**Hand-over after customer visit: battery-powered walk-behind floor scrubber**

The customer runs cleaning contracts in shops, schools and clinics. Their staff mop by hand and leave wet floors behind. They want a self-propelled machine that wets, scrubs and dries a hard floor in one pass. Plan on 2,000 a year.

**Work**
- Scrubbed path at least 450 mm, at 3.5 km/h or more.
- At least 250 N of scrubbing load on the floor.
- No water left outside the dried track, also in bends of 1.5 m radius.
- Clean water: 55 L or more, filled at up to 60 °C. Dirty water: 50 L or more.
- One hour of continuous scrubbing per charge.

**Where it goes**
- Through 1,000 mm clear openings, ready to work. Length at most 1,450 mm, for their lifts.
- Between areas, everything that scrubs or dries lifts at least 30 mm off the floor.
- At most 230 kg with batteries, tanks empty.

**Operator**
- Handles between 800 and 1,100 mm high, adjustable by at least 50 mm without tools.
- People lean on it: 300 N down on one handle.
- It travels only while a hand holds a control. Either hand must do, with less than 10 N.

**Must fit**
- Two of their stock 12 V, 195 Ah traction batteries, each 381 x 178 mm, 371 mm high over the posts, 52 kg.
- Their 24 V chargers, which have 175 A battery plugs.

**Our side:** we cut, fold, weld, machine, paint and assemble. Our regular suppliers cover all the usual plastics, rubber, casting, forging, extrusion, spring, turning and electronics work, and stock drives and fittings.

# The design

**What the numbers ask for**

The batteries settle much of this machine. Two weigh 104 kg, nearly half the mass allowed, so they go over the drive axle, where their weight gives grip. Side by side they need 356 x 381 mm. I give them a well of 368 x 396 mm, its centre 14 mm behind the axle.

The scrubbing gear goes ahead of the axle and the drying gear behind it. One 450 mm disc is the simplest head. But with two 254 mm discs the machine comes to about 1,320 mm long, and a 450 mm disc adds 196 mm, which breaks the 1,450 mm limit. So I take two standard 10 inch pads on centres 256 mm apart. The path is 256 + 254 = 510 mm. The pads stand 2 mm apart in the middle, which leaves an unscrubbed seam on a straight run.

**A tank for a chassis**

A welded frame with tanks on it is the usual alternative. Four metres of 40 x 40 x 3 tube weigh 14 kg, which the mass limit would bear. But the clean-water tank must wrap round the battery well and the motor bay anyway, and its walls already form a stiff box. I let it carry everything. It is rotomoulded HDPE, 6 mm thick, which suits a large hollow shape at 2,000 a year and asks for one wall thickness and round corners. Threaded brass inserts are melted into drilled holes. That keeps the tool simple, but their grip needs pull tests. A folded steel base and two outriggers pass the load from the tank's belly and sides to the axle.

The dirty-water tank sits on top, hinged on the right. It opens 75 degrees against a cord, so the batteries lift up and out to the left.

**Driving and standing**

A rigid axle would drag a tyre in every turn: with wheels 444 mm apart, a quarter turn makes the outer one roll 700 mm further. A bought 250 W transaxle with a differential avoids that, and the operator steers by hand. At 105 rpm on 203 mm wheels it gives π x 0.203 x 105 = 67 m/min, or 4.0 km/h. Two castors stand behind the axle. With the head raised the weight lies ahead of it, so a sprung third castor carries the nose.

**Pressing and lifting the pads**

Each disc has a 560 W gear motor at 200 rpm, which gives 27 Nm. They turn opposite ways, so their torques cancel. If one pad loses the floor, a 20 mm square post sliding in an acetal block takes the difference.

Both motors stand on one folded deck. An actuator works a rocking frame of two 32 x 6.35 mm S355 bars. The fork presses the deck through a spring, because a rigid link would make the load depend on the last millimetre of stroke. The spring is squeezed 25 mm at about 9.4 N/mm, giving 236 N. The motors alone add 137 N, so about 370 N reaches the pads.

For lifting, 55 mm of stroke at 308 mm from the pivot turns the frame 10.3 degrees and raises the fork 56 mm. The first 10 mm only ease the spring, which leaves 46 mm.

**Drying in a bend**

In a bend of 1.5 m radius the outer pad sweeps out to 1,785 mm from the centre. The squeegee's tip runs 185 mm behind the axle. A rear blade reaching 449 mm each side sweeps to 1,958 mm there, and is still only 898 mm wide in a doorway. Its tips lead its middle, so water runs inward to the suction hose.

The housing is die-cast aluminium with rubber blades under stainless straps. It swings 12 degrees each way, and three small wheels limit how far the blades fold. Its knobs sit in slots open to the rear, so a snagged squeegee slips off; I estimate 145 to 365 N at an end roller, to be tested. A hand lever lifts it by a cable.

**Hands on the console**

The console tilts in 10 degree steps, locked by two sprung pins, and puts the grips at 915, 948 or 978 mm. In the lowest position a 300 N push sits 197 mm behind the pivot, and the pins are 95 mm from it: 300 x 197 / 95 = 622 N. If one pin takes all of that while its finger screw points along the load, it sees about 240 MPa at its cross hole; shared, half that. The hollow HDPE grip, 38 mm outside and 26 inside, sees 300 x 125 / 4,200 = 8.9 MPa at its root with the load at its very end.

A trigger under each grip works a switch that enables travel, brushes and water, so a stopped machine leaves no puddle.

**Making and buying**

- Tanks and console: rotomoulded, then their openings are cut and their holes drilled.
- Skirt, lid, rims, triggers and pad drivers: injection moulded, with even walls, draft and ribs thinner than walls.
- Deck, brackets, arm and lever: laser-cut and folded from stock sheet, welded where needed, then painted or zinc-plated.
- Blades, curtains and gaskets: cut flat on steel-rule dies.
- Bought: motors, transaxle, actuator, castors, valve, strainer, hoses, switches and fasteners.

**Putting it together**

Inserts, fittings and rear castors go into the clean tank first. The squeegee arm, base with lifting frame, axle and wheels follow, then the actuator. The head goes up from below, and its spring and yoke drop in from above and are pinned to the fork. Water line, nose castor, pad drivers and skirt come next, then squeegee, lever, console and batteries. The dirty tank, already fitted with its vacuum motor, is hinged on near the end; lid, fill screen and fill cover finish the job.

**Against the brief**

- Path 450 mm: 510 mm over both pads, but the 2 mm seam splits it, so it isn't met yet. One disc must move ahead of the other, and their centres closer together across the machine, until their tracks overlap, or the customer must allow the seam.
- Speed 3.5 km/h: met at the motor's rated speed, 4.0 km/h.
- Scrubbing load 250 N: about 355 N expected once tank and frame give; to be tested.
- Dry in 1.5 m bends: the blade covers the scrubbed track with over 170 mm to spare; wiping to be tested.
- Clean water 55 L: met, 64 L. The loaded tank at 60 °C needs a creep test.
- Dirty water 50 L: missed, 41 L. The arch over the batteries and the body's outline take the room, so the operator may have to empty it before the clean water is gone. The tank's upper part must rise, with its inlet, lid and float, until it holds 50 L; how far is to be worked out, and it costs some of the view ahead.
- One hour: 1,900 W draws 79 A, and 80% of 195 Ah lasts almost 2 hours before motor and high-rate losses. These could take most of the margin, so the draw at the real pad load is to be measured and a full run timed.
- Opening 1,000 mm: met, 898 mm. Length 1,450 mm: met, about 1,320 mm with the console tilted back.
- Lift 30 mm: met by the pads, 46 mm nominal and about 39 mm estimated with sag and play. Missed by the squeegee: its middle rises about 40 mm, its tips only 13 mm, and swung to its stop one tip brushes the floor. The lifting frame's tail bars more. Parallel links must take the place of the squeegee's single arm, and the hand lever must draw more cable than its present 163 mm x sin 10° = 28 mm, so that the squeegee rises level by at least 30 mm, even when swung; the links' room under that tail is to be worked out.
- Mass 230 kg: met, about 200 kg.
- Handle heights of 800 to 1,100 mm: met, 915 to 978 mm. That is 63 mm of adjustment by finger, where 50 mm is asked.
- 300 N on a handle: the grip's 8.9 MPa is under half of HDPE's short-term yield of about 20 MPa, but creep and thin spots in its wall are to be tested; the pins, at worst close to their yield point, and the inserts behind them are to be tested. The pins must be of 17-4PH stainless steel aged to H1025, which yields at about 1,000 MPa, four times their worst stress.
- Travel only while held, by either hand: met, as the two trigger switches are wired in parallel.
- Holding force 10 N: the spring asks 3.6 N of a finger close to the cheek; the switch adds to that, so it is to be measured.
- Batteries and charger: met. Only the machine's half of the connector is screwed down; the batteries' half pulls off and takes the charger's plug.

One more point is open: the discs are fixed square to their shafts and cannot follow a sloping patch of floor. How much of a slope the soft pads take up is to be tested; if it is too little, the pad drivers need a flexible mount.

The model that follows doesn't have the higher dirty tank, the squeegee's new linkage or the stronger pins yet. All of them hold up its release, the pins first, because people lean on them. So does the seam, until the discs are moved or the customer has answered.

design.py (build123d, millimetres) builds the pieces and their assembly, and ends with product, the parts list, where each made piece names the folder of its shop programs. Its other words: bodies: what moves as one, the first standing still; joins: how the copies of a body hold; joints: a tree, each at 0 in the pose drawn; stops: copies that meet at the end of a range; loops: pins that close a linkage; couples: gears, screws, belts and cables; followers: pushed along until they touch; rolls: how it runs on the floor; springs: their two ends; cables: drawn only; order: each copy with the way it comes from, and how far; show: about six seconds of the product at work; along: threaded on before the wire is fixed; slings: cloth or cord fast to two bodies; carries: the load of its use; yearly: how many are made in a year; spec: the ratings, loads, sizes and flows of such a product. Part 1 of 4:

FILE: design.py
"""Battery walk-behind floor scrubber. x runs from the skirt's front to the rear; -y is the machine's left side."""
from functools import cache
from itertools import cycle
from math import asin, cos, degrees, hypot, pi, radians, sin, sqrt, tan

from build123d import *


THIN, LIGHT, PLATE, HEAVY = 1.52, 1.9, 3.04, 4.76  # stock sheet
UP, DOWN, REAR, FRONT, RIGHT, LEFT = (0, 0, 1), (0, 0, -1), (1, 0, 0), (-1, 0, 0), (0, 1, 0), (0, -1, 0)
SIDES = (-1, 1)

# Body: both tanks share one skin, lofted through sections that fan about a cross axis
FAN_X, FAN_Z, FAN_FROM, FAN_STEP = 800, -42, 16, 8
CROWN, STEP_R, STEP_DEPTH, FLANK_Y, SIDE_Y = 10, 546, 9, 220, 245
BODY_ROWS = [  # top r, shoulder y, ledge root r and y, ledge edge r and y, side y, y above the sweeping step
    (734, 219, 666, 222, 626, 224, 226, 227),
    (781, 224, 708, 227, 666, 229, 231, 231),
    (836, 221, 756, 227, 716, 234, 236, 236),
    (884, 199, 776, 215, 746, 240, 242, 242),
    (919, 180, 775, 204, 749, 244, 245, 245),
    (942, 170, 772, 203, 748, 245, 245, 245),
    (954, 168, 772, 203, 751, 245, 245, 245),
    (955, 168, 776, 203, 758, 243, 245, 245),
    (949, 168, 780, 203, 764, 240, 245, 245),
    (941, 168, 782, 203, 768, 237, 245, 245),
    (938, 168, 783, 203, 770, 234, 245, 245),
    (942, 168, 786, 200, 772, 229, 243, 245),
    (959, 165, 791, 193, 776, 218, 233, 238),
    (989, 160, 797, 183, 782, 204, 218, 226),
    (1031, 152, 803, 170, 788, 190, 201, 212)]
BODY_BLENDS = (125, 22, 6, 13, 12, 7, 5)  # how far each corner's blend reaches, from the crown outward
WALL, ROOT = 6, 8  # wall and inside radius of tanks and console
RIM = 11  # least outside radius at the seams
BELLY_Z, CASTOR_Z, SEAM_Z, SEAM_X, TOWER_X, TOWER_Z = 216, 128, 540, 902, 1122, 820
LOWER_SIDE = [(20, BELLY_Z, 20), (765, BELLY_Z, 36), (806, CASTOR_Z, 18), (912, CASTOR_Z, 18), (1008, 331, 600), (1072, 452, 200), (1098, 517, 24), (1126, 537, 20),
              (1156, 666, 18), (TOWER_X, 686, 8), (TOWER_X, 803, 18), (1060, TOWER_Z, 100), (SEAM_X, TOWER_Z, 18), (SEAM_X, SEAM_Z, 8),
              (286, SEAM_Z, 8), (259, 697, 40), (200, 765, 20), (20, 765, 20)]  # x, z, radius
OVERHANG_Z = TOWER_Z + 2
UPPER_SIDE = [(289, SEAM_Z, 16), (SEAM_X - 3, SEAM_Z, 16), (SEAM_X - 3, OVERHANG_Z, 18), (1012, OVERHANG_Z, 16), (1012, 950, 20), (200, 950, 20), (200, 768, 10), (261, 698, 42)]
NOSE_X, NOSE_Z, TONGUE_R = 640, 325, 541  # centre of the nose's curve, and the floor of its sunk tongue
TONGUE_FROM, TONGUE_TO, TONGUE_HALF, TONGUE_FLARE = 3.5, 63.5, 29, 1.37  # degrees; half width at the tip, and its gain a degree
FILL_ANGLE, FILL_D, FILL_SCREW_Y, BASKET_H = 37, 84, 53, 30
WELL_X, WELL_Y, WELL_Z, ARCH_Y = (512, 880), 198, 273, 205  # battery well, and the recovery tank's arch over it
BAY_X, BAY_Y, BAY_Z = (205, 474), 190, 420  # room for the brush motors
RECESS_X, RECESS_Y, SILL_Z = 945, 135, 600  # room between the towers
TUNNEL_X, TUNNEL_Y, TUNNEL_Z = 768, 62, 243  # room for the lift frame's tail
VAC_X, ROOF_Z, INLET_X = 385, 665, 966  # vacuum motor, the recovery tank's floor above it, and the suction inlet
LID_AT, LID_TILT, LID_L, LID_W, LID_R, LID_CURVE = (695, 0, 858), 4, 300, 228, 32, 865
HATCH_L, HATCH_W, HATCH_X, GASKET_T = 252, 196, -8, 4.5  # opening under the lid
LID_PIN, LID_LUG_Y, HINGE_GAP = (LID_L / 2 + 3.4, 21), 70, 9
PIPE_D, PIPE_BEND, KNEE_Z, FLOAT_X, FLOAT_Z = 32, 96, 756, 70, 4  # standpipe, and the float shut-off from the lid's middle

# Console
CHEEK_Y, PANEL_Y = 108, 82
CONSOLE_SIDE = [(1021, 690, 40), (1150, 668, 120), (1277, 835, 300), (1298, 1000, 64), (1182, 1002, 50), (1105, 925, 200), (1021, 892, 16)]
PANEL_FRONT, PANEL_REAR, PANEL_FOOT = (1180, 988), (1270, 927), (1168, 722)  # the sunk middle between the cheeks
HANDLE_X, HANDLE_Z, HANDLE_D, HANDLE_Y = 1219, 948, 38, 233
PANEL_W, PANEL_L, BACK_L, PANEL_LAP = 148, 94, 182, 12
ROCKER_X, ROCKER_PITCH, GAUGE_AT, LAMPS_AT, LAMP_PITCH, BOARD_HOLES = 14, 25, (-22, 30), (-22, -30), 8, 48
TILT_X, TILT_Z, TILT_STEP, LOCK_R, STOP_R, LOCK_ANGLE, LOCK_TRAVEL, LOCK_D = 1038, 838, 10, 95, 55, -86, 8, 9.5  # console pivot and lock
TILT_D, STOP_D = 15.875, 12.7  # 5/8 and 1/2 inch bar
PULL_ANGLE, TRIGGER_Y, TRIGGER_DROP, TRIGGER_BASE, TRIGGER_SCREWS = 41, 55, 42, 52, (70, 27)
TRIGGER_SWITCH_Y, TRIGGER_SPRING_Y, TRIGGER_EYE_R, CHEEK_SLEEVE_D, CHEEK_FLANGE = 22, 39, 8.5, 6, 0.5
LEVER_X, LEVER_Y, LEVER_Z, LEVER_L, LEVER_ARM, LEVER_TAIL, LEVER_SWING, LEVER_SLIDE = 1117, 123, 645, 353, 163, 90, 10, 5
LEVER_CRANK, LEVER_TONGUE = 30, 8  # the upright stands so far ahead of its pivot; the tail's width in the gate

# Running gear
AXLE_X, WHEEL_D, WHEEL_W, WHEEL_Y, RIM_R, STUD_R = 682, 203, 40, 222, 85, 28
AXLE_Z, AXLE_BOX, CLAMP_X, CLAMP_Y, CLAMP_GAP, BASE_Y = WHEEL_D / 2, 44, 43, 132, 3.2, 100
TREADS, TREAD_ANGLE, HUBCAP_D, HOOK_R = 32, 40, 182, 72
CASTOR_X, CASTOR_Y, CASTOR_D, CASTOR_TRAIL, CASTOR_HOLES = 859, 125, 102, 32, (44.5, 73)  # 2-3/8 x 3-5/8 inch top plate
NOSE_CASTOR_X = 132  # the weight lies ahead of the axle while the head is raised, so a sprung third castor carries the nose
ROLLER_D, ROLLER_H, BUSH_L = 76, 20, 22
NOSE_ROLLER, ROLLER_ROOF, SKIRT_ROLLER, ROLLER_FLOOR = (126, 192), 239, (24, 243), 130
PIVOT_D, PIVOT_L, SLEEVE_L = 16, 5.3, 22
LIFT_BUSH_L, LIFT_PLAY = 8.6, 1.2  # the welded lift frame floats on its bushings, so far from each leg of the base

# Scrub head: two 10 inch discs, since two of 12 inch don't fit the skirt
HEAD_X, DISC_Y, PAD_D, PAD_Z, DRIVER_Z, LUG_R, LUG_TWIST = 370, 128, 254, 22, 46, 62, 20
DECK_Z, DECK_X, DECK_Y, MOTOR_HOLES, SHAFT_D, KEY = 95, (-92, 75), 188, 64, 19.05, 6.35
POST_X, POST, GUIDE_Z, GUIDE_HOLES, NOZZLE = HEAD_X - 48, 20, 280, (30, 46), (-70, 100)
LIFT_Z, FORK_Z, FORK_Y, TAIL_L, BAR_H, BAR_T, FLOAT, STROKE = 180, 148, 14, 308, 32, 6.35, 10, 55
SPRING_Z, SPRING_L, YOKE_Y = 181, 70, 19
LIFT_ANGLE = degrees(asin((LIFT_Z - FORK_Z) / hypot(AXLE_X - HEAD_X, LIFT_Z - FORK_Z)))
FORK_L = hypot(AXLE_X - HEAD_X, LIFT_Z - FORK_Z)
TAIL_X, TAIL_Z, ACTUATOR_Z = AXLE_X + TAIL_L * cos(radians(LIFT_ANGLE)), LIFT_Z + TAIL_L * sin(radians(LIFT_ANGLE)), 520
BATTERY, TRAY_T, FEED_X, FEED_Z, ELBOW_H = (178, 381, 345), 2, 178, 192, 24

# Skirt: levels as z, front x, half width, corner radius, x of the kink, half width at the tail
SKIRT_WALL, SKIRT_END, CURTAIN_T, RUB_Z, RUB_H, BUMPER_T = 4, 572, 3, 95, 36, 8
SKIRT_LEVELS = [(70, 3, 264, 18, 403, 219), (116, 3.5, 263.5, 18, 403, 218.5), (152, 12, 255, 18, 408, 217.5)]
COLLAR_LEVELS = [(140, 92, 223, 45, 535, 216.5), (207, 98, 217, 42, 550, 214.5)]
COLLAR_BOW, COLLAR_LIP, SKIRT_BOLT, SKIRT_HANGER = 12, 25, (34, 101), (520, 203)
RUB_SCREWS = ((60, 190), (100, 270), (45, 150))  # along the front from the middle, along the side, and along the tail

# Squeegee, about the middle of its housing
SQUEEGEE_X, FRONT_C, FRONT_R, BACK_C, BACK_R, HOUSING_Y, HOUSING_Z, WEB_Z = 1030, -760, 736, -591, 615, 410, (22, 66), 44
FRONT_BLADE, BACK_BLADE, STRAP_Z, KNOB_Z = (3, 35.8), (5, 46.4), 34, 57  # thickness and half angle of each blade
FRONT_KNOBS, BACK_KNOBS, STRAP_SLOTS = (3.5, 20, 29.5), (14, 30), (9.5, 15)  # degrees from the middle
END_ROLLER, EAR_Z, CARRIER_Z, CARRIER_BOLT = (-157, 396), 78, 93, (-4, 75)
JOCKEY_D, JOCKEY_Y, LUG_L, FOLD = 51, 305, 54, 3  # at work the blades fold by FOLD until the wheels land and roll; they are drawn straight
ARM_X, ARM_Z, ARM_LIFT, ARM_FLANGE, SWING_X, SWING_R, SWING, CABLE_Y = 806, 180, 10.3, 80, 870, 70, 12, -68  # linkage
COIL_R, COIL_WIRE, COIL_PITCH, COIL_LEGS = 13, 4, 4.3, ((40, 80.2), (48, 90.5))  # the legs' angles and lengths


# ---------------------------------------------------------------- Shapes that many pieces use
def outline(corners, grow=0):
    """A face through corners (u, v, radius), grown all round."""
    with BuildSketch(mode=Mode.PRIVATE) as sketch:
        with BuildLine():
            FilletPolyline([c[:2] for c in corners], radius=[c[2] for c in corners], close=True)
        make_face()
    return Face(sketch.face().outer_wire().offset_2d(grow)) if grow else sketch.face()


def mirrored(corners):
    """Corners of one half, and those of the other half across the u axis."""
    return [*corners, *[(u, -v, *rest) for u, v, *rest in reversed(corners)]]


def prism(face, plane, start, end):
    return Solid.extrude(face.moved(Location(plane.offset(start))), plane.z_dir * (end - start))


def sheet(points, gauge, plane, start, end, radius=None):
    """Sheet bent along a centre line in the plane; the inside radius is the gauge unless given."""
    with BuildSketch(mode=Mode.PRIVATE) as sketch:
        with BuildLine():
            FilletPolyline(points, radius=(radius or gauge) + gauge / 2)
        trace(line_width=gauge)
    return prism(sketch.face(), plane, start, end)


def turned(profile, angle=360):
    """A profile (r, z) revolved about z."""
    return Solid.revolve(Face(Wire.make_polygon([(r, 0, z) for r, z in profile])), angle, Axis.Z)


def block(x, y, z):
    return Solid.make_box(x[1] - x[0], y[1] - y[0], z[1] - z[0], Plane((x[0], y[0], z[0])))


def wedge(x, y, z, draft=1):
    """A block that narrows from its first z to its second."""
    lean = abs(z[1] - z[0]) * tan(radians(draft))
    return Solid.make_loft([Wire.make_polygon([(x[0] + d, y[0] + d, h), (x[1] - d, y[0] + d, h), (x[1] - d, y[1] - d, h), (x[0] + d, y[1] - d, h)]) for d, h in ((0, z[0]), (lean, z[1]))], True)


def rod(d, start, end):
    way = Vector(end) - Vector(start)
    return Solid.make_cylinder(d / 2, way.length, Plane(start, z_dir=way))


def hexagon(flats, start, end):
    return prism(Face(Wire.make_polygon([polar(flats / sqrt(3), a) for a in range(0, 360, 60)])), Plane.XY, start, end)


def tube(points, radius, outer, bore):
    """A tube along a line with round bends."""
    with BuildLine(mode=Mode.PRIVATE) as line:
        FilletPolyline(points, radius=radius) if len(points) > 2 else Line(*points)
    end = Plane(points[0], z_dir=Vector(points[1]) - Vector(points[0]))
    return Solid.sweep(Face(Wire.make_circle(outer / 2, end), [Wire.make_circle(bore / 2, end)] * bool(bore)), line.wire())


def polar(radius, angle):
    return radius * cos(radians(angle)), radius * sin(radians(angle))


def seat(point, out, x_dir=None):
    """A place on a face, with z pointing out of it."""
    return Location(Plane(point, x_dir=x_dir, z_dir=out))


def holes(d, places, depth=None):
    with Locations(*places):
        Hole(d / 2, depth)


def cut(*shapes):
    add(list(shapes), mode=Mode.SUBTRACT)


def blended(shape, radius, spare=()):
    """The shape with its sharp edges rounded."""
    solid, faces = shape.solid(), {}
    for face in solid.faces():
        for edge in face.edges():
            faces.setdefault(edge, []).append(face)
    sharp = [e for e, f in faces.items() if len(f) == 2 and f[0].normal_at(middle := e @ 0.5).dot(f[1].normal_at(middle)) < 0.99]
    return solid.fillet(radius, [e for e in sharp if e not in spare])


def pocket(x, y, z, wall, corner=20):
    """A mould core with round corners, grown by the wall."""
    core = block(*[(lo - wall, hi + wall) for lo, hi in (x, y, z)])
    return blended(core.fillet(corner + wall, core.edges().filter_by(Axis.Z)), ROOT + wall)


def nose_plane(angle, radius):
    """Square to the nose's curve: z points outward, x up the nose."""
    out = Vector(-cos(radians(angle)), 0, sin(radians(angle)))
    return Plane(Vector(NOSE_X, 0, NOSE_Z) + out * radius, x_dir=(out.Z, 0, -out.X), z_dir=out)


def panel_place(top, bottom, along):
    """On a moulding between two points of its side view: x runs down the face, z outward."""
    down = Vector(bottom[0] - top[0], 0, bottom[1] - top[1]).normalized()
    return seat(Vector(top[0], 0, top[1]) + down * along, (-down.Z, 0, down.X), down)


# ---------------------------------------------------------------- Places
FILL = Location(nose_plane(FILL_ANGLE, TONGUE_R))
LID = Location(LID_AT, (0, -LID_TILT, 0))
PANEL, BACK = panel_place(PANEL_FRONT, PANEL_REAR, 53), panel_place(PANEL_REAR, PANEL_FOOT, 108)
PANEL_FACE, BACK_FACE = PANEL * Pos(Z=2 + THIN), BACK * Pos(Z=2 + THIN)  # outside of each panel, on its gasket
LIFT = Location((AXLE_X, 0, LIFT_Z), (0, -LIFT_ANGLE, 0))
SQUEEGEE = Pos(SQUEEGEE_X, 0, 0)
LEVER = Pos(LEVER_X, -LEVER_Y, LEVER_Z)
WHEELS = [seat((AXLE_X, s * WHEEL_Y, AXLE_Z), (0, s, 0), REAR) for s in SIDES]
CASTORS, NOSE_CASTOR = [Pos(CASTOR_X, s * CASTOR_Y, 0) for s in SIDES], Pos(NOSE_CASTOR_X, 0, 0)
DISCS = [Pos(HEAD_X, s * DISC_Y, 0) for s in SIDES]
DRIVERS = [DISCS[0], DISCS[1] * Rot(Z=-2 * LUG_TWIST)]  # the discs turn opposite ways; each drives its studs into the ends of their keyholes
TRAY = Pos(sum(WELL_X) / 2, 0, WELL_Z + 0.1)
BATTERIES = [TRAY * Pos(s * BATTERY[0] / 2, 0, TRAY_T) * Rot(Z=90 + 90 * s) for s in SIDES]
TRIGGERS = [Location((HANDLE_X, 0, HANDLE_Z), (0, 90 - PULL_ANGLE, 90 - 90 * s)) for s in SIDES]  # y outward, z toward the handle
LOCK_X, LOCK_Z = TILT_X + polar(LOCK_R, LOCK_ANGLE)[0], TILT_Z + polar(LOCK_R, LOCK_ANGLE)[1]
LOCK_PINS = [seat((LOCK_X, s * RECESS_Y, LOCK_Z), (0, s, 0), DOWN) for s in SIDES]

# Threaded inserts in the mouldings. A moulder would mould them in; here they are melted into drilled holes
BASE_BOLTS = [seat((AXLE_X + a * 38, b * 45, BELLY_Z), DOWN) for a in SIDES for b in SIDES]
ARM_PIVOTS = [seat((ARM_X, s * TUNNEL_Y, ARM_Z), (0, -s, 0)) for s in SIDES]
LEVER_PIVOT = seat((LEVER_X, -RECESS_Y, LEVER_Z), RIGHT)
CASTOR_PATTERN = [seat((a * CASTOR_HOLES[0] / 2, b * CASTOR_HOLES[1] / 2, CASTOR_Z), DOWN) for a in SIDES for b in SIDES]
CASTOR_BOLTS = [at * hole for at in CASTORS for hole in CASTOR_PATTERN]
NOSE_BOLTS = [NOSE_CASTOR * seat((x, s * 71, BELLY_Z), DOWN) for x in (-8, 11) for s in SIDES]
NOSE_AXLES = [seat((NOSE_ROLLER[0], s * NOSE_ROLLER[1], ROLLER_ROOF), DOWN) for s in SIDES]
SKIRT_BRACKETS = [seat((122, s * SKIRT_BOLT[1], BELLY_Z), DOWN) for s in SIDES]
GUIDE_BOLTS = [seat((BAY_X[0], s * 25, GUIDE_Z + 35), REAR) for s in SIDES]
ACTUATOR_BOLTS = [seat((RECESS_X, a * 40, ACTUATOR_Z + b * 25), REAR) for a in SIDES for b in SIDES]
LOCK_BOLTS = [seat((x, s * RECESS_Y, z), (0, -s, 0)) for s in SIDES for x, z in ((975, 792), (1004, 688))]
BRIDGE_BOLTS = [seat((INLET_X, s * RECESS_Y, 722), (0, -s, 0)) for s in SIDES]
SKIRT_HANGERS = [seat((SKIRT_HANGER[0], s * SKIRT_HANGER[1], BELLY_Z), DOWN) for s in SIDES]
VALVE, FILTER = Pos(FEED_X, -50, FEED_Z), Pos(FEED_X, 55, FEED_Z)
VALVE_BOLTS = [VALVE * seat((-14, s * 28, BELLY_Z - FEED_Z), DOWN) for s in SIDES]
CATCH_BOLTS = [seat((LEVER_X - 40, -RECESS_Y, LEVER_Z - z), RIGHT) for z in (30, 70)]
HOSE_BRACKET = Pos(TOWER_X, 160, 790)
HOSE_BOLTS = [HOSE_BRACKET * seat((0, 0, z), REAR) for z in (-28, -72)]
CONNECTOR = seat((RECESS_X, 92, 520), REAR, DOWN)
CONNECTOR_HOLES = [Pos(22, s * 14.3) for s in SIDES]  # both in the machine's half, so that the batteries' half pulls off for the charger
CONNECTOR_BOLTS = [CONNECTOR * at for at in CONNECTOR_HOLES]
FUSE = Pos(924, -20, SILL_Z)
FUSE_BOLTS = [FUSE * Pos(0, s * 45) for s in SIDES]
HARNESS_CLIPS = [seat((RECESS_X, 50, 400), REAR, RIGHT), seat((860, -20, TUNNEL_Z), DOWN, RIGHT), *[seat((520, s * 82, BELLY_Z), DOWN, (0, -s, 0)) for s in SIDES],
                 seat((983, RECESS_Y, 650), LEFT, REAR), seat((432, 130, BAY_Z), DOWN, REAR)]
HINGE_X, HINGE_L, HINGE_HOLES = 630, 400, (-165, -55, 55, 165)  # the tank tips to the right
LOWER_HINGE_BOLTS, UPPER_HINGE_BOLTS = ([seat((HINGE_X + x, SIDE_Y, SEAM_Z + z), RIGHT) for x in HINGE_HOLES] for z in (-21, 21))
STAY_BOLTS = [seat((924, -100, SILL_Z), UP), seat((850, -100, ROOF_Z), DOWN)]
VAC_BOLTS = [Pos(VAC_X, 0, 0) * seat((*polar(84, a), ROOF_Z), DOWN) for a in (-60, 60, 180)]
FILL_SCREWS = [FILL * Pos(0, s * FILL_SCREW_Y) for s in SIDES]
LID_SCREWS = [LID * Pos(LID_L / 2 - 22, y) for y in (-50, 50, 0)]
PANEL_SCREWS, BACK_SCREWS = ([Pos(a * (length / 2 - 7), b * (PANEL_W / 2 - 6)) for a in SIDES for b in SIDES] for length in (PANEL_L, BACK_L))
SOLUTION_INSERTS = {10: [*BASE_BOLTS, *ARM_PIVOTS, LEVER_PIVOT],
                    8: [*CASTOR_BOLTS, *NOSE_BOLTS, *NOSE_AXLES, *SKIRT_BRACKETS, *GUIDE_BOLTS, *ACTUATOR_BOLTS, *LOCK_BOLTS, *BRIDGE_BOLTS],
                    6: [*SKIRT_HANGERS, *VALVE_BOLTS, *CATCH_BOLTS, *HOSE_BOLTS, *CONNECTOR_BOLTS, *FUSE_BOLTS, *HARNESS_CLIPS, *LOWER_HINGE_BOLTS, STAY_BOLTS[0]], 4: FILL_SCREWS}
RECOVERY_INSERTS = {6: [*UPPER_HINGE_BOLTS, *VAC_BOLTS, STAY_BOLTS[1]], 4: LID_SCREWS}
CONSOLE_INSERTS = [face * at * Pos(Z=-THIN) for face, places in ((PANEL_FACE, PANEL_SCREWS), (BACK_FACE, BACK_SCREWS)) for at in places]  # they stand proud, and set the gaskets' squeeze

# Fittings and their holes
SIGHT_X, SIGHT_Y = 985, ELBOW_H - RECESS_Y
SIGHT_FOOT = Pos(Y=SIGHT_Y) * panel_place(LOWER_SIDE[4], LOWER_SIDE[3], 188) * Rot(Z=180)  # low on the tank's rear face, behind the left castor
TANK_ELBOWS = [seat((FEED_X, 135, BELLY_Z), DOWN, LEFT), SIGHT_FOOT, seat((SIGHT_X, -RECESS_Y, 600), RIGHT, DOWN)]
NOZZLES = [seat((HEAD_X + NOZZLE[0], s * NOZZLE[1], DECK_Z), UP, (0, -s, 0)) for s in SIDES]
TEE = Pos(HEAD_X + NOZZLE[0], 0, DECK_Z + ELBOW_H)
BUNGS, VENTS = [seat((CASTOR_X, s * 190, CASTOR_Z), DOWN) for s in SIDES], [seat((925, s * RECESS_Y, 795), (0, -s, 0)) for s in SIDES]  # the lowest and highest corners
DRAIN, INLET, STANDPIPE = seat((862, SIDE_Y, SEAM_Z + 36), RIGHT, REAR), seat((INLET_X, 0, OVERHANG_Z), DOWN), seat((VAC_X, 0, ROOF_Z), DOWN)
FLOAT_AT = LID * Pos(FLOAT_X, 0, FLOAT_Z)
PIPE_RUN = [Vector(VAC_X, 0, ROOF_Z - 2), Vector(VAC_X, 0, KNEE_Z), *[(FLOAT_AT * Pos(x, 0, 0)).position for x in (-70, -30)]]
CONSOLE_PIVOTS, CONSOLE_STOPS = ([seat((TILT_X + x, s * CHEEK_Y, TILT_Z + z), (0, s, 0)) for s in SIDES] for x, z in ((0, 0), polar(STOP_R, LOCK_ANGLE)))
CHEEK_SCREWS = [at * seat((s * TRIGGER_SCREWS[1], CHEEK_Y, -TRIGGER_SCREWS[0]), RIGHT) for at in TRIGGERS for s in SIDES]
REVERSE, GROMMET = seat((1259, -CHEEK_Y, 961), LEFT), seat((CONSOLE_SIDE[0][0], 55, 810), FRONT)
ROCKERS = [Pos(ROCKER_X, k * ROCKER_PITCH) for k in range(-2, 3)]

STANDOFFS = [Pos(LAMPS_AT[0], LAMPS_AT[1] + s * BOARD_HOLES / 2) for s in SIDES]
BREAKERS, KEY_SWITCH, SPEED_POT = [Pos(-62, y) for y in (-45, -15, 15, 45)], Pos(-32, -30), Pos(-32, 30)
CONTACTORS, CONTROLLER = [Pos(8, k * 40) for k in (-1, 0, 1)], Pos(54, 0)
UNIT_SCREWS = [*[at * Pos(s * 14, s * 14) for at in CONTACTORS for s in SIDES], *[CONTROLLER * Pos(0, s * 45) for s in SIDES]]
SOLUTION_HOLES = {**{d + 3: places for d, places in SOLUTION_INSERTS.items()}, 22: TANK_ELBOWS, 14: BUNGS, 4: VENTS, FILL_D: [FILL]}
RECOVERY_HOLES = {**{d + 3: places for d, places in RECOVERY_INSERTS.items()}, PIPE_D: [INLET], PIPE_D + 8: [STANDPIPE, DRAIN]}
CONSOLE_HOLES = {7: CONSOLE_INSERTS, 16: [*CONSOLE_PIVOTS, REVERSE], 12.8: CONSOLE_STOPS, 14: [at * Pos(Z=CHEEK_Y - RECESS_Y) for at in LOCK_PINS], CHEEK_SLEEVE_D + 0.1: CHEEK_SCREWS, 32: [GROMMET],
                 24: [at * seat((0, CHEEK_Y, 4 - TRIGGER_DROP), RIGHT) for at in TRIGGERS]}  # the last backs the trigger when it is knocked

MOTOR_BOLTS = [at * seat((a * MOTOR_HOLES / 2, b * MOTOR_HOLES / 2, DECK_Z - PLATE), DOWN) for at in DISCS for a in SIDES for b in SIDES]
LUGS = [Pos(*polar(LUG_R, a + LUG_TWIST), DRIVER_Z) for a in (0, 120, 240)]
GUIDE_SCREWS = [Pos(a * GUIDE_HOLES[0] / 2, b * GUIDE_HOLES[1] / 2) for a in SIDES for b in SIDES]
CLAMP_BOLTS = [seat((AXLE_X + a * CLAMP_X, b * CLAMP_Y, AXLE_Z + AXLE_BOX / 2), DOWN) for a in SIDES for b in SIDES]
LIFT_PIVOTS = [seat((AXLE_X, s * (BASE_Y - HEAVY), LIFT_Z), (0, -s, 0)) for s in SIDES]
SWING_PIVOTS = [seat((x, 0, CARRIER_Z + 5), DOWN) for x in (SWING_X, SWING_X + SWING_R)]
WHEEL_STUDS = [Pos(*polar(STUD_R, a), -6) for a in range(0, 360, 90)]
SKIRT_AXLES = [Pos(SKIRT_ROLLER[0], s * SKIRT_ROLLER[1], ROLLER_FLOOR) for s in SIDES]
END_AXLES = [SQUEEGEE * Pos(END_ROLLER[0], s * END_ROLLER[1], EAR_Z) for s in SIDES]
ROLLERS = [*[Pos(at.position) * Pos(Z=-BUSH_L) for at in NOSE_AXLES], *SKIRT_AXLES, *END_AXLES]
SKIRT_BOLTS = [Pos(SKIRT_BOLT[0], s * SKIRT_BOLT[1], SKIRT_LEVELS[-1][0]) for s in SIDES]
FRONT_CLAMPS = [Pos(FRONT_C, 0, KNOB_Z) * Rot(Z=s * a) * seat((FRONT_R, 0, 0), FRONT, UP) for a in FRONT_KNOBS for s in SIDES]
BACK_CLAMPS = [Pos(BACK_C, 0, KNOB_Z) * Rot(Z=s * a) * seat((BACK_R, 0, 0), REAR, UP) for a in BACK_KNOBS for s in SIDES]
COIL_ANGLE = 4 * 360 - 180 - COIL_LEGS[0][0] - COIL_LEGS[1][0]
COIL_L = COIL_PITCH * COIL_ANGLE / 360
COIL_ENDS = [(Pos(COIL_R, 0, 0), -COIL_LEGS[0][1]), (Rot(Z=COIL_ANGLE) * Pos(COIL_R, 0, COIL_L), COIL_LEGS[1][1])]
FRONT_GRIP, BACK_GRIP = FRONT_BLADE[0] + THIN, BACK_BLADE[0] + THIN
JOCKEY_X = FRONT_C + sqrt((FRONT_R - FRONT_GRIP) ** 2 - JOCKEY_Y ** 2) - LUG_L, BACK_C + sqrt((BACK_R + BACK_GRIP) ** 2 - 11 ** 2) + LUG_L
JOCKEYS = [SQUEEGEE * seat((x, y, JOCKEY_D / 2 + FOLD), out) for x, y, out in ((JOCKEY_X[0], -JOCKEY_Y, LEFT), (JOCKEY_X[0], JOCKEY_Y, RIGHT), (JOCKEY_X[1], 11, LEFT))]
WHEEL_LUGS = [Pos(at.position + (0, y, 0)) * Rot(Z=turn) for at, y, turn in zip(JOCKEYS, (PLATE / 2, -PLATE / 2, PLATE / 2), (0, 0, 180))]


def rim_line(out, end=SKIRT_END):
    """The plan of the skirt's right half, so far outside its wall: from the middle of the front to the tail."""
    _, front, half, _, kink, tail = SKIRT_LEVELS[0]
    along = Vector(SKIRT_END - kink, tail - half).normalized()
    bend = Vector(kink - out * along.Y / (1 + along.X), half + out)
    last = Vector(SKIRT_END - out * along.Y, tail + out * along.X)
    return [Vector(front - out, 0.5), Vector(front - out, half + out), *([bend, last] if end > kink else [Vector(end, half + out)])]


def rub_screws(side):
    """Where the screws of one clamp strip pass through the skirt's wall."""
    middle, corner, kink, tail = (Vector(p.X, side * p.Y, RUB_Z) for p in rim_line(0))
    legs = zip(((middle, corner), (corner, kink), (kink, tail)), RUB_SCREWS)
    return [seat(a + (b - a).normalized() * d, Vector(UP).cross(b - a) * side) for (a, b), distances in legs for d in distances]


SUNK_SCREWS, TAIL_SCREWS = [at for s in SIDES for at in rub_screws(s)[:4]], [at for s in SIDES for at in rub_screws(s)[4:]]
SKIRT_TAIL = Plane((SKIRT_END, 0, RUB_Z), z_dir=(-1, 0, -tan(radians(1))))
SKIRT_HOLES = {9: SKIRT_AXLES, 6.6: [*SKIRT_BOLTS, *[Pos(SKIRT_HANGER[0], s * SKIRT_HANGER[1], COLLAR_LEVELS[-1][0]) for s in SIDES]], 5.5: SUNK_SCREWS + TAIL_SCREWS}
EAR_HOLES, KNOB_HOLES = ([Pos(x, s * y, z) for s in SIDES] for (x, y), z in ((END_ROLLER, EAR_Z), (CARRIER_BOLT, CARRIER_Z)))
LID_PINS = [seat((LID_PIN[0], s * (LID_LUG_Y + 2), LID_PIN[1]), (0, s, 0)) for s in SIDES]


# ---------------------------------------------------------------- Tanks and console. Each hull gives the outside (wall 0) or the room inside.
def body_section(row, wall):
    top, shoulder_y, root_r, root_y, ledge_r, ledge_y, side_y, step_y = row
    corners = [Vector(p) for p in ((top - CROWN, -shoulder_y), (top + CROWN, 0), (top - CROWN, shoulder_y), (root_r, root_y), (ledge_r, ledge_y),
                                   ((ledge_r + STEP_R) / 2 + 4, side_y), (STEP_R + 9, step_y), (STEP_R - 9, step_y - STEP_DEPTH), (100, FLANK_Y))]
    ways = [(b - a).normalized() for a, b in zip(corners, corners[1:])]
    inward = [Vector(-way.Y, way.X) * wall for way in ways]
    blends = [[c - a * reach + m, c + (m + n) / (1 + a.dot(b)), c + b * reach + n] for c, reach, a, b, m, n in zip(corners[1:], BODY_BLENDS, ways, ways[1:], inward, inward[1:])]
    half = [curve for blend, after in zip(blends, [*blends[1:], [corners[-1] + inward[-1]]]) for curve in (blend, [blend[-1], after[0]])]
    curves = [[Vector(p.X, -p.Y) for p in curve[::-1]] for curve in half[:0:-1]] + half
    return Wire([*(Edge.make_bezier(*curve) for curve in curves), Edge.make_line(curves[-1][-1], curves[0][0])])


def tongue(wall):
    sections = []
    for angle in range(-10, 81, 10):
        half = TONGUE_HALF + (angle - TONGUE_FROM) * TONGUE_FLARE + wall * tan(pi / 8)
        corners = [(0, -half, 0), (0, half, 0), (0, half + 40, 40), (0, -half - 40, 40)]
        sections.append(Wire.make_polygon([nose_plane(angle, TONGUE_R - wall).from_local_coords(c) for c in corners]))
    core = Solid.make_loft(sections)
    for angle, way, radius in ((TONGUE_FROM, 1, 40), (TONGUE_TO, -1, 14)):
        end = nose_plane(angle, TONGUE_R)
        ramp = Plane(end.origin, z_dir=end.z_dir + end.x_dir * way).offset(-wall)
        core = core.split(ramp)
        core = core.fillet(radius + wall, core.faces().filter_by(ramp)[0].edges().sort_by(Axis.Y)[::3])
    return core.fillet(6 + wall, core.faces().sort_by_distance(nose_plane(FILL_ANGLE, TONGUE_R - 20).origin)[0].edges())


@cache
def skin(wall):
    rows = [BODY_ROWS[0]]
    ends = [[3 * (a - b) + c for a, b, c in zip(*three)] for three in (BODY_ROWS[:3], BODY_ROWS[:-4:-1])]
    padded = [ends[0], *BODY_ROWS, ends[1]]
    for four in zip(padded, padded[1:], padded[2:], padded[3:]):  # one more section between each two
        rows += [[(9 * (b + c) - a - d) / 16 for a, b, c, d in zip(*four)], four[2]]
    sections = []
    for k, row in enumerate(rows):
        lean = (rows[min(k + 1, len(rows) - 1)][0] - rows[max(k - 1, 0)][0]) / (row[0] * radians(FAN_STEP))
        section = body_section([row[0] - wall * (hypot(1, lean) - 1), *row[1:]], wall)
        sections.append(section.moved(Location((FAN_X, 0, FAN_Z), (0, FAN_FROM + k * FAN_STEP / 2 - 180, 0))))
    loft = Solid.make_loft(sections)
    return blended(loft - tongue(wall), 18 - wall, spare=loft.edges())


@cache
def solution_hull(wall):
    hull = blended(skin(wall) & prism(outline(LOWER_SIDE, -wall), Plane.XZ, -300, 300), RIM + 2 - wall)
    recess = outline([(RECESS_X, 100, 20), (1250, 100, 20), (1250, 900, 20), (850, 900, 20), (850, SILL_Z, 20), (RECESS_X, SILL_Z, 16)], wall)
    hull = blended(hull - blended(prism(recess, Plane.XZ, -RECESS_Y - wall, RECESS_Y + wall), ROOT + wall), RIM + 1 - wall)
    cores = [pocket((TUNNEL_X, 1100), (-TUNNEL_Y, TUNNEL_Y), (50, TUNNEL_Z), wall, 12), pocket(WELL_X, (-WELL_Y, WELL_Y), (WELL_Z, 570), wall, 10),
             pocket(BAY_X, (-BAY_Y, BAY_Y), (150, BAY_Z), wall), pocket((VAC_X - 62, VAC_X + 62), (-100, 100), (BAY_Z - 40, 570), wall)]
    notch = pocket((0, NOSE_ROLLER[0] + 42), (NOSE_ROLLER[1] - 42, 320), (150, ROLLER_ROOF), wall, 40)
    cores += [notch, notch.mirror(Plane.XZ)]
    return blended(hull - cores, RIM - wall)


@cache
def recovery_hull(wall):
    hull = blended(skin(wall) & prism(outline(UPPER_SIDE, -wall), Plane.XZ, -300, 300), RIM + 1 - wall)
    arch = outline([(-ARCH_Y, 480, 20), (ARCH_Y, 480, 20), (ARCH_Y, 628, 20), (162, ROOF_Z, 20), (-162, ROOF_Z, 20), (-ARCH_Y, 628, 20)], wall)
    x, y, rear = LID_L / 2 + 2, LID_W / 2 + 2, LID_L / 2 + HINGE_GAP
    recess = outline([(-x, -y, LID_R + 2), (rear, -y, LID_R + 2), (rear, y, LID_R + 2), (-x, y, LID_R + 2), (-x, 42, 13), (-x - 26, 42, 10), (-x - 26, -42, 10), (-x, -42, 13)], wall)
    cores = [blended(prism(arch, Plane.YZ, WELL_X[0] - 6 - wall, 950), ROOT + wall),
             pocket((200, VAC_X + 88), (-105, 105), (480, ROOF_Z), wall, 40),
             blended(prism(recess, Plane(LID), -wall, 80), 3 + wall)]
    return blended(hull - cores, RIM - wall)


@cache
def console_hull(wall):
    hull = blended(prism(outline(CONSOLE_SIDE, -wall), Plane.XZ, wall - CHEEK_Y, CHEEK_Y - wall), RIM - wall)
    front, rear, foot = map(Vector, (PANEL_FRONT, PANEL_REAR, PANEL_FOOT))
    above, below = front + (front - rear) * 0.6, foot + (foot - rear) * 0.5
    middle = outline([(above.X, above.Y, 8), (rear.X, rear.Y, 16), (below.X, below.Y, 8), (1400, below.Y, 8), (1400, 1100, 8), (above.X, 1100, 8)], wall)
    middle = prism(middle, Plane.XZ, -PANEL_Y - wall, PANEL_Y + wall)
    hull -= middle.fillet(6 + wall, middle.edges().filter_by(Axis.Y, reverse=True))
    hull = blended(hull, 10 - wall)
    for side in (1, -1):
        grip = [(0, CHEEK_Y - 9), (HANDLE_D / 2 - wall, CHEEK_Y - 9), (HANDLE_D / 2 - wall, HANDLE_Y - wall), (0, HANDLE_Y - wall)]
        grip = Face(Wire.make_polygon(grip))
        grip = grip.fillet_2d(9 - wall, [grip.vertices().sort_by(Axis((0, 0, 0), (1, 1, 0)))[-1]])
        hull += Solid.revolve(grip, 360, Axis.Y).moved(Location((HANDLE_X, 0, HANDLE_Z), (0, 0, 90 - 90 * side)))
    return blended(hull, 6 + wall)


def drilled(hull, wall, sizes):
    """The wall of a rotomoulding with its drilled holes."""
    return hull(0) - [hull(wall), *[at * rod(d, (0, 0, -wall - 3), (0, 0, 3)) for d, places in sizes.items() for at in places]]


@cache
def make_solution_tank():
    with BuildPart() as tank:
        add(drilled(solution_hull, WALL, SOLUTION_HOLES), clean=False)
    return tank.part


@cache
def make_recovery_tank():
    with BuildPart() as tank:
        add(drilled(recovery_hull, WALL, RECOVERY_HOLES), clean=False)
        with BuildSketch(Plane(LID)), Locations((HATCH_X, 0)):
            RectangleRounded(HATCH_L, HATCH_W, LID_R / 2)
        extrude(amount=WALL + 2, both=True, mode=Mode.SUBTRACT)
    return tank.part


@cache
def make_console():
    with BuildPart() as console:
        add(drilled(console_hull, WALL, CONSOLE_HOLES), clean=False)
        for place, length in ((PANEL, PANEL_L), (BACK, BACK_L)):
            with BuildSketch(Plane(place)):
                RectangleRounded(length - 2 * PANEL_LAP, PANEL_W - 2 * PANEL_LAP, 6)
            extrude(amount=WALL + 2, both=True, mode=Mode.SUBTRACT)
    return console.part


# ---------------------------------------------------------------- Skirt
def skirt_plan(level, bow, wall):
    z, front, half, radius, kink, tail = level
    past = tail - (half - tail) * 30 / (SKIRT_END - kink)
    corners = mirrored([(SKIRT_END + 30, past, 5), (kink, half, 20), (front, half, radius)])
    corners[3:3] = [(front - 2 * bow, 0, 1300)] * bool(bow)
    return outline(corners, -wall).outer_wire().moved(Pos(Z=z))


@cache
def skirt_hull(wall):
    """The skirt's outside (wall 0) or the room under it."""
    tiers = []
    for levels, bow in ((SKIRT_LEVELS, 0), (COLLAR_LEVELS, COLLAR_BOW)):
        tier = Solid.make_loft([skirt_plan(level, bow, wall) for level in levels], True)
        tier = tier.split(Plane.XY.offset(levels[-1][0] - wall), Keep.BOTTOM) if wall else tier
        tiers.append(tier.fillet(4.5 - wall, tier.faces().sort_by(Axis.Z)[-1].edges()))
    x, y = SKIRT_ROLLER[0] + 46 + wall, SKIRT_ROLLER[1] - 46 - wall
    niche = wedge((-60, x + 1.5), (y - 1.5, 330), (ROLLER_FLOOR + 30 - wall, ROLLER_FLOOR - wall), 3)
    niche = niche.fillet(42 + wall, [niche.edges().sort_by_distance((x, y, ROLLER_FLOOR + 15))[0]])
    return tiers[0] - [niche, niche.mirror(Plane.XZ)] + tiers[1]


@cache
def make_skirt_shell(drilled=True):
    with BuildPart() as shell:
        add(skirt_hull(0))
        cut(skirt_hull(SKIRT_WALL))
        with BuildSketch(Plane.XY.offset(COLLAR_LEVELS[-1][0])):
            add(Face(skirt_plan((0, *COLLAR_LEVELS[-1][1:4], 560, 216), COLLAR_BOW, COLLAR_LIP)))
        extrude(amount=SKIRT_WALL + 1, both=True, mode=Mode.SUBTRACT)
        split(bisect_by=SKIRT_TAIL)
        for d, places in SKIRT_HOLES.items() if drilled else ():
            holes(d, places, 6)
    return shell.part


def rim_strip(out, gauge, low, high, end=SKIRT_END):
    return sheet(rim_line(out + gauge / 2, end), gauge, Plane.XY, low, high, SKIRT_LEVELS[0][3] + out)


@cache
def make_curtain(side=1):
    with BuildPart() as curtain:
        add(rim_strip(0, CURTAIN_T, 3, RUB_Z + RUB_H / 2))
        holes(5.5, rub_screws(1), 6)
    return curtain.part if side > 0 else curtain.part.mirror(Plane.XZ)


@cache
def make_clamp_strip():
    with BuildPart() as strip:
        add(rim_strip(CURTAIN_T, PLATE, -RUB_H / 2, RUB_H / 2))
        faces = [Pos(Z=-RUB_Z) * at * Pos(Z=CURTAIN_T + PLATE) for at in rub_screws(1)]
        with Locations(*faces[:4]):
            CounterSinkHole(2.75, 4.8, 5, 90)
        holes(5.5, faces[4:], 5)
    return strip.part


@cache
def make_bumper():
    with BuildPart() as bumper:
        add(rim_strip(CURTAIN_T + PLATE, BUMPER_T, -RUB_H / 2, RUB_H / 2, SKIRT_LEVELS[0][4] - 5))
    return bumper.part


@cache
def make_skirt_bracket():
    top, low = -HEAVY / 2, SKIRT_LEVELS[-1][0] - SKIRT_WALL - HEAVY / 2 - BELLY_Z
    reach = SKIRT_BOLT[0] - SKIRT_BRACKETS[0].position.X
    with BuildPart() as bracket:
        add(sheet([(-14, top), (24, top), (24, low), (reach - 12, low)], HEAVY, Plane.XZ, -20, 20))
        holes(9, [(0, 0, top)], 5)
        holes(6.6, [(reach, 0, low)], 5)
    return bracket.part

@cache
def make_roller():
    r, top = ROLLER_D / 2, ROLLER_H + 1
    with BuildPart() as roller:
        add(turned([(6.1, 0.3), (9.3, 0.3), (9.5, 9), (30.4, 9), (30.7, top - 3.5), (r - 3.8, top - 3.5), (r - 3.5, 1), (r, 1), (r - 0.4, top),
                    (27.3, top), (27, 12.5), (9.5, 12.5), (9.3, BUSH_L - 0.3), (6.3, BUSH_L - 0.3)]))
        fillet([e for e in roller.edges().filter_by(GeomType.CIRCLE) if abs(e.radius - r + 0.4) < 0.01], 5)
    return roller.part


# ---------------------------------------------------------------- Covers
def nose_curve(height):
    """All that lies less than so high over the tongue's floor, seen from the fill opening."""
    return rod(2 * (TONGUE_R + height), (0, -100, -TONGUE_R), (0, 100, -TONGUE_R))


@cache
def make_fill_screen():
    r = FILL_D / 2 - 0.3
    with BuildPart() as screen:
        add(prism(outline(mirrored([(56, 79, 5), (-62, 64, 5)])), Plane.XY, -6, 4) & nose_curve(2.5) - nose_curve(0.1))
        add(turned([(0, 0.5), (r, 0.5), (r - 1.5, -BASKET_H), (0, -BASKET_H)]))
        cut(turned([(0, 5), (r - 2.4, 5), (r - 3.9, 2.5 - BASKET_H), (0, 2.5 - BASKET_H)]))  # the basket
        holes(4, [(*polar(radius, a), 1 - BASKET_H) for radius, step in ((10, 60), (20, 30), (30, 20)) for a in range(0, 360, step)], 3)
        holes(4.5, [(0, s * FILL_SCREW_Y) for s in SIDES])
    return screen.part


@cache
def make_fill_cover():
    r, top, wall = FILL_D / 2 - 3.8, 12, 2.5
    plan = mirrored([(49, 70, 5), (-52, 59, 5)])
    with BuildPart() as cover:
        with BuildSketch(Plane.XY.offset(-2)):
            add(outline(plan))
        extrude(amount=top + 2, dir=UP, taper=2)
        fillet(cover.faces().sort_by(Axis.Z)[-1].edges(), 2)
        with BuildSketch(Plane.XY.offset(-2)):
            add(outline(plan, -wall))
        extrude(amount=top + 2 - wall, dir=UP, taper=2, mode=Mode.SUBTRACT)
        cut(nose_curve(2.5))
        add(turned([(0, top - 1), (r + 0.6, top - 1), (r + 0.3, 2.5), (r - 0.1, -8), (0, -8)]))  # the dish is the plug as well
        cut(turned([(0, top), (r - 2, top), (r - 3, wall - 8), (0, wall - 8)]) - wedge((-8, 8), (-r - 2, r + 2), (wall - 8, top - 1), 4))
        cut(wedge((wall - 8, 8 - wall), (4 - r, r - 4), (-8, top - 1 - wall), 4))
    return cover.part


@cache
def lid_hull(wall):
    """The lid's outside (wall 0) or the room under it: a border flush with the tank, and a raised pane."""
    tiers = []
    for inset, base, apex, draft in ((0, GASKET_T, 35, 2), (12, 20, 40, 25)):
        x, y = LID_L / 2 - inset - wall, LID_W / 2 - inset - wall
        tier = wedge((-x, x), (-y, y), (base, 45), draft)
        tier = tier.fillet(LID_R - 1.5 * inset - wall, [e for e in tier.edges() if base + 1 < e.center().Z < 44])
        tiers.append(tier & rod(2 * (LID_CURVE - wall), (0, -200, apex - LID_CURVE), (0, 200, apex - LID_CURVE)))
    return tiers[0] + tiers[1]


def lug_width(side):
    return wedge((LID_L / 2 - 6, LID_L / 2 + 12), (side * LID_LUG_Y - 2, side * LID_LUG_Y + 2), (GASKET_T, LID_PIN[1] + 5), 0.6)


@cache
def make_lid(drilled=True):
    with BuildPart() as lid:
        add(lid_hull(0))
        cut(lid_hull(3))
        with BuildSketch(Plane.XY.offset(GASKET_T)), Locations((-LID_L / 2 - 5, 0)):  # finger tab
            RectangleRounded(14, 60, 4)
        extrude(amount=3)
        x, z = LID_PIN
        lug = outline([(LID_L / 2 - 2.8, GASKET_T, 0.2), (LID_L / 2 + 0.2, GASKET_T, 0.2), (LID_L / 2 + 0.8, z - 7, 3), (x + 4, z - 2.5, 2), (x + 3.6, z + 4, 3), (LID_L / 2 - 2, z + 4, 4)])
        add([prism(lug, Plane.XZ, -LID_W / 2, LID_W / 2) & lug_width(s) for s in SIDES])  # lugs for the hinge
        if drilled:
            holes(2.98, LID_PINS, 9)
    return lid.part


@cache
def make_lid_gasket():
    # The lid is drawn as the suction pulls it down, with the foam squeezed by a quarter
    with BuildPart() as gasket:
        with BuildSketch():
            RectangleRounded(LID_L - 2, LID_W - 2, LID_R - 1)
            RectangleRounded(LID_L - 22, LID_W - 22, LID_R - 11, mode=Mode.SUBTRACT)
        extrude(amount=GASKET_T + 1.5)
    return gasket.part


@cache
def make_lid_hinge():
    (x, z), curl, half = LID_PIN, 1.6 + THIN / 2, LID_LUG_Y - 2.2
    with BuildPart() as hinge:
        with BuildSketch(Plane.XZ):
            with BuildLine():
                leg = FilletPolyline((HATCH_X + HATCH_L / 2 + 2, THIN / 2), (x - curl, THIN / 2), (x - curl, z), radius=1.5 * THIN)
                JernArc(leg @ 1, leg % 1, curl, -270)
            trace(line_width=THIN)
        extrude(amount=half, both=True)
        holes(4.5, [LID.inverse() * at for at in LID_SCREWS], 4)
    return hinge.part


# ---------------------------------------------------------------- Wheels
RIM_FACE = [(RIM_R - 0.2, -WHEEL_W / 2), (RIM_R, -8), (RIM_R - 0.5, WHEEL_W / 2)]


@cache
def make_rim():
    with BuildPart() as rim:
        add(turned([*RIM_FACE, (RIM_R - 3.5, WHEEL_W / 2), (RIM_R - 4, -6), (13, -6), (13, -10), (RIM_R - 4, -10), (RIM_R - 3.7, -WHEEL_W / 2)]))
        with PolarLocations(0, 8, 22.5):
            add(wedge((38, RIM_R - 2), (-1.4, 1.4), (-6, 4)))
        with PolarLocations(0, 4):
            cut(block((HOOK_R - 6, HOOK_R + 0.1), (-6, 6), (-11, -5)))
        holes(6.6, WHEEL_STUDS)
    return rim.part


@cache
def make_tyre():
    r = WHEEL_D / 2
    with BuildPart() as tyre:
        add(turned([*RIM_FACE, (r, WHEEL_W / 2), (r, -WHEEL_W / 2)]))
        fillet([e for e in tyre.edges().filter_by(GeomType.CIRCLE) if e.radius > r - 1], 4)
        vee = prism(Face(Wire.make_polygon([(r - 2.5, 0), (r + 1, 3.5), (r + 1, -3.5)])), Plane.XY, -34, 34)
        for s in SIDES:
            with PolarLocations(0, TREADS, 1 + s * 90 / TREADS):
                cut(Rot(X=s * TREAD_ANGLE) * vee)
    return tyre.part


@cache
def make_hubcap():
    r, z = HUBCAP_D / 2, WHEEL_W / 2
    with BuildPart() as cap:
        with BuildSketch(Plane.XZ):
            with BuildLine():
                TangentArc((0, z + 5), (r - 0.1, z + 2.3), tangent=(1, 0))
                Polyline((r - 0.1, z + 2.3), (r, z), (HOOK_R - 4, z))
                TangentArc((0, z + 2), (HOOK_R - 4, z), tangent=(1, 0))
                Line((0, z + 2), (0, z + 5))
            make_face()
        revolve(axis=Axis.Z)
        with PolarLocations(0, 4):  # snap hooks
            add(wedge((HOOK_R - 2.3, HOOK_R + 0.3), (-5, 5), (z + 2, -14), 0.6))
            add(prism(Face(Wire.make_polygon([(HOOK_R - 1, -10), (HOOK_R + 0.6, -10), (HOOK_R - 0.5, -14), (HOOK_R - 1, -14)])), Plane.XZ, -4, 4))
    return cap.part


# ---------------------------------------------------------------- Discs
@cache
def make_drive_plate():
    z, r = DRIVER_Z, SHAFT_D / 2
    with BuildPart() as plate:
        add(turned([(4.5, z), (85, z), (84.8, z + 10), (82, z + 10), (81.8, z + 4), (r + 4.3, z + 4), (r + 3.7, z + 36), (r + 0.3, z + 36), (r, z + 4), (4.5, z + 4)]))
        add(wedge((r + 1, r + 6.8), (-7, 7), (z + 4, z + 36)))
        with PolarLocations(0, 6, 30):
            add(wedge((r + 2, 46), (-1.5, 1.5), (z + 4, z + 20)))
        cut(wedge((r - 2, r + 3.2), (-KEY / 2 - 0.3, KEY / 2 + 0.3), (z + 36, z + 4), 0.5))
        with BuildSketch(Plane.XY.offset(z)):
            with PolarLocations(0, 3):  # keyholes, for either way of turning
                SlotArc(Edge.make_circle(LUG_R, start_angle=-LUG_TWIST, end_angle=LUG_TWIST), 14.4)
            with PolarLocations(LUG_R, 3):
                Circle(12.5)
            for s in SIDES:  # a pip on a springy bridge keeps the stud at the end
                with PolarLocations(LUG_R + 8.4, 3, s * (LUG_TWIST - 2.6)):
                    Circle(1.9, mode=Mode.SUBTRACT)
                with PolarLocations(LUG_R + 11.5, 3, s * (LUG_TWIST - 2)):
                    SlotOverall(22, 2.4, rotation=90)
        extrude(amount=4, mode=Mode.SUBTRACT)
    return plate.part


@cache
def make_pad_driver():
    r, z = PAD_D / 2 - 2, PAD_Z
    with BuildPart() as driver:
        add(turned([(0, z), (r, z), (r - 0.4, z + 18), (r - 3.4, z + 18), (r - 3.8, z + 4), (LUG_R + 1.5, z + 4), (LUG_R + 1.2, DRIVER_Z), (LUG_R - 1.2, DRIVER_Z),
                    (LUG_R - 1.5, z + 4), (6.5, z + 4), (6.3, z + 16), (0, z + 16)]))
        with PolarLocations(0, 6, LUG_TWIST):
            add(wedge((LUG_R, r - 2), (-1.4, 1.4), (z + 4, z + 16)))
        with Locations(*LUGS):
            add(turned([(0, 0), (6.5, 0), (6.8, z + 3 - DRIVER_Z), (0, z + 3 - DRIVER_Z)]))
        with Locations(*LUGS, (0, 0, z + 19)):
            cut(turned([(0, 0), (2.55, 0), (2.35, -21), (0, -21)]))
        holes(12, [(*polar(radius, a + LUG_TWIST + 30), z) for radius in (50, 114) for a in range(0, 360, 60)])  # for the solution
        for radius in (75, 105):  # spikes that take the pad round
            with PolarLocations(radius, 12, LUG_TWIST + 15):
                add(turned([(0, z + 1), (2, z + 1), (0.7, z - 4), (0, z - 4)]))
    return driver.part


@cache
def make_driver_stud():
    with BuildPart() as stud:
        add(turned([(3.3, 0), (6.9, 0), (7, 4.1), (12, 4.1), (11.9, 8), (3.3, 8)]))
    return stud.part


@cache
def make_pad_retainer():
    with BuildPart() as retainer:
        add(turned([(3.3, 0), (41, 0), (42, -9), (56, -9), (56, -12), (39.3, -12), (38.3, -3), (3.3, -3)]))
    return retainer.part


@cache
def make_guide_block():
    half, bore = POST / 2 + 4, POST / 2 + 0.15
    with BuildPart() as guide:
        with BuildSketch():
            RectangleRounded(GUIDE_HOLES[0] + 12, GUIDE_HOLES[1] + 14, 5)
        extrude(amount=3)
        for z in (-25, 28):
            add(wedge((-half, half), (-half, half), (0, z), 0.6))
            cut(wedge((-bore - 0.3, bore + 0.3), (-bore - 0.3, bore + 0.3), (z, 0), 0.6))
        holes(5.5, GUIDE_SCREWS)
    return guide.part


# ---------------------------------------------------------------- Other mouldings
@cache
def make_trigger(drilled=True):
    """About its pivot: y runs out under the handle, z toward it."""
    inner, tip, heel = 12 - TRIGGER_Y, 178 - TRIGGER_Y, TRIGGER_DROP - TRIGGER_BASE
    back = [(tip, 9, 2), (tip - 28, 4, 60), (60, 6, 60), (inner, 6, 1)]
    with BuildPart() as trigger:
        add(prism(outline([*back, (inner, -5, 0.5), (tip - 20, -5, 20), (tip, 0, 2)]), Plane.YZ, -7, 7) & wedge((-7, 7), (inner - 1, tip + 1), (-5, 10)))
        add([wedge(x, (14, 24), (-5, heel)) for x in ((-7, -4.3), (4.3, 7))])
        eye = rod(2 * TRIGGER_EYE_R, (-7, 0, 0), (7, 0, 0))  # both side walls widen round the pivot
        add([eye & wedge(x, (-10, 10), (-5, z)) for x in ((-7, -4.3), (4.3, 7)) for z in (-10, 10)])
        hollow = outline([(tip - 2.7, -6, 1), (tip - 3, 5, 1), (tip - 28, 1.2, 60), (60, 3, 60), (inner + 17, 3, 1), (inner + 16.7, -6, 1)])
        cut(prism(hollow, Plane.YZ, -5, 5) & wedge((-4.3, 4.3), (inner, tip), (-5, 6)), wedge((-4.3, 4.3), (inner + 2.7, inner + 14), (6, -2.3)))
        if drilled:
            holes(3.97, [seat((0, 0, 0), REAR)])
    return trigger.part


@cache
def make_adapter():
    with BuildPart() as adapter:
        add(turned([(15.5, 0), (28, 0), (28, -3), (19.3, -3), (18.5, -100), (16.4, -100)]))
    return adapter.part


@cache
def make_ring(outer, bore, thick):
    with BuildPart() as ring:
        with BuildSketch():
            Circle(outer / 2)
            Circle(bore / 2, mode=Mode.SUBTRACT)
        extrude(amount=thick)
    return ring.part


def make_adapter_gasket():
    return make_ring(56, PIPE_D, 5)


def make_motor_seat():
    return make_ring(100, 50, 8)


@cache
def tray_hull(wall, height=30):
    x, y = (size + 3 - wall + height * tan(radians(3)) for size in (BATTERY[0], BATTERY[1] / 2))
    hull = wedge((-x, x), (-y, y), (height, wall), 3)
    hull = hull.fillet(10 - wall, [e for e in hull.edges() if 5 < e.center().Z < 25])
    return hull.fillet(8 - wall, hull.faces().sort_by(Axis.Z)[0].edges())


@cache
def make_battery_tray():
    with BuildPart() as tray:
        add(tray_hull(0))
        cut(tray_hull(TRAY_T))
    return tray.part


# ---------------------------------------------------------------- Squeegee
def crescent(inset, z, draft=1):
    """The housing's plan, so far inside its faces at the first z, and narrowing toward the second."""
    lean = abs(z[1] - z[0]) * tan(radians(draft))
    back = Pos(BACK_C) * turned([(0, z[0]), (BACK_R - inset, z[0]), (BACK_R - inset - lean, z[1]), (0, z[1])])
    front = Pos(FRONT_C) * turned([(0, z[0]), (FRONT_R + inset, z[0]), (FRONT_R + inset + lean, z[1]), (0, z[1])])
    half = HOUSING_Y - 1.2 * inset
    return (Pos(BACK_C) * Rot(Z=180) * Pos(-BACK_C) * back & wedge((-200, 40), (-half, half), z, draft)) - Pos(FRONT_C) * Rot(Z=180) * Pos(-FRONT_C) * front
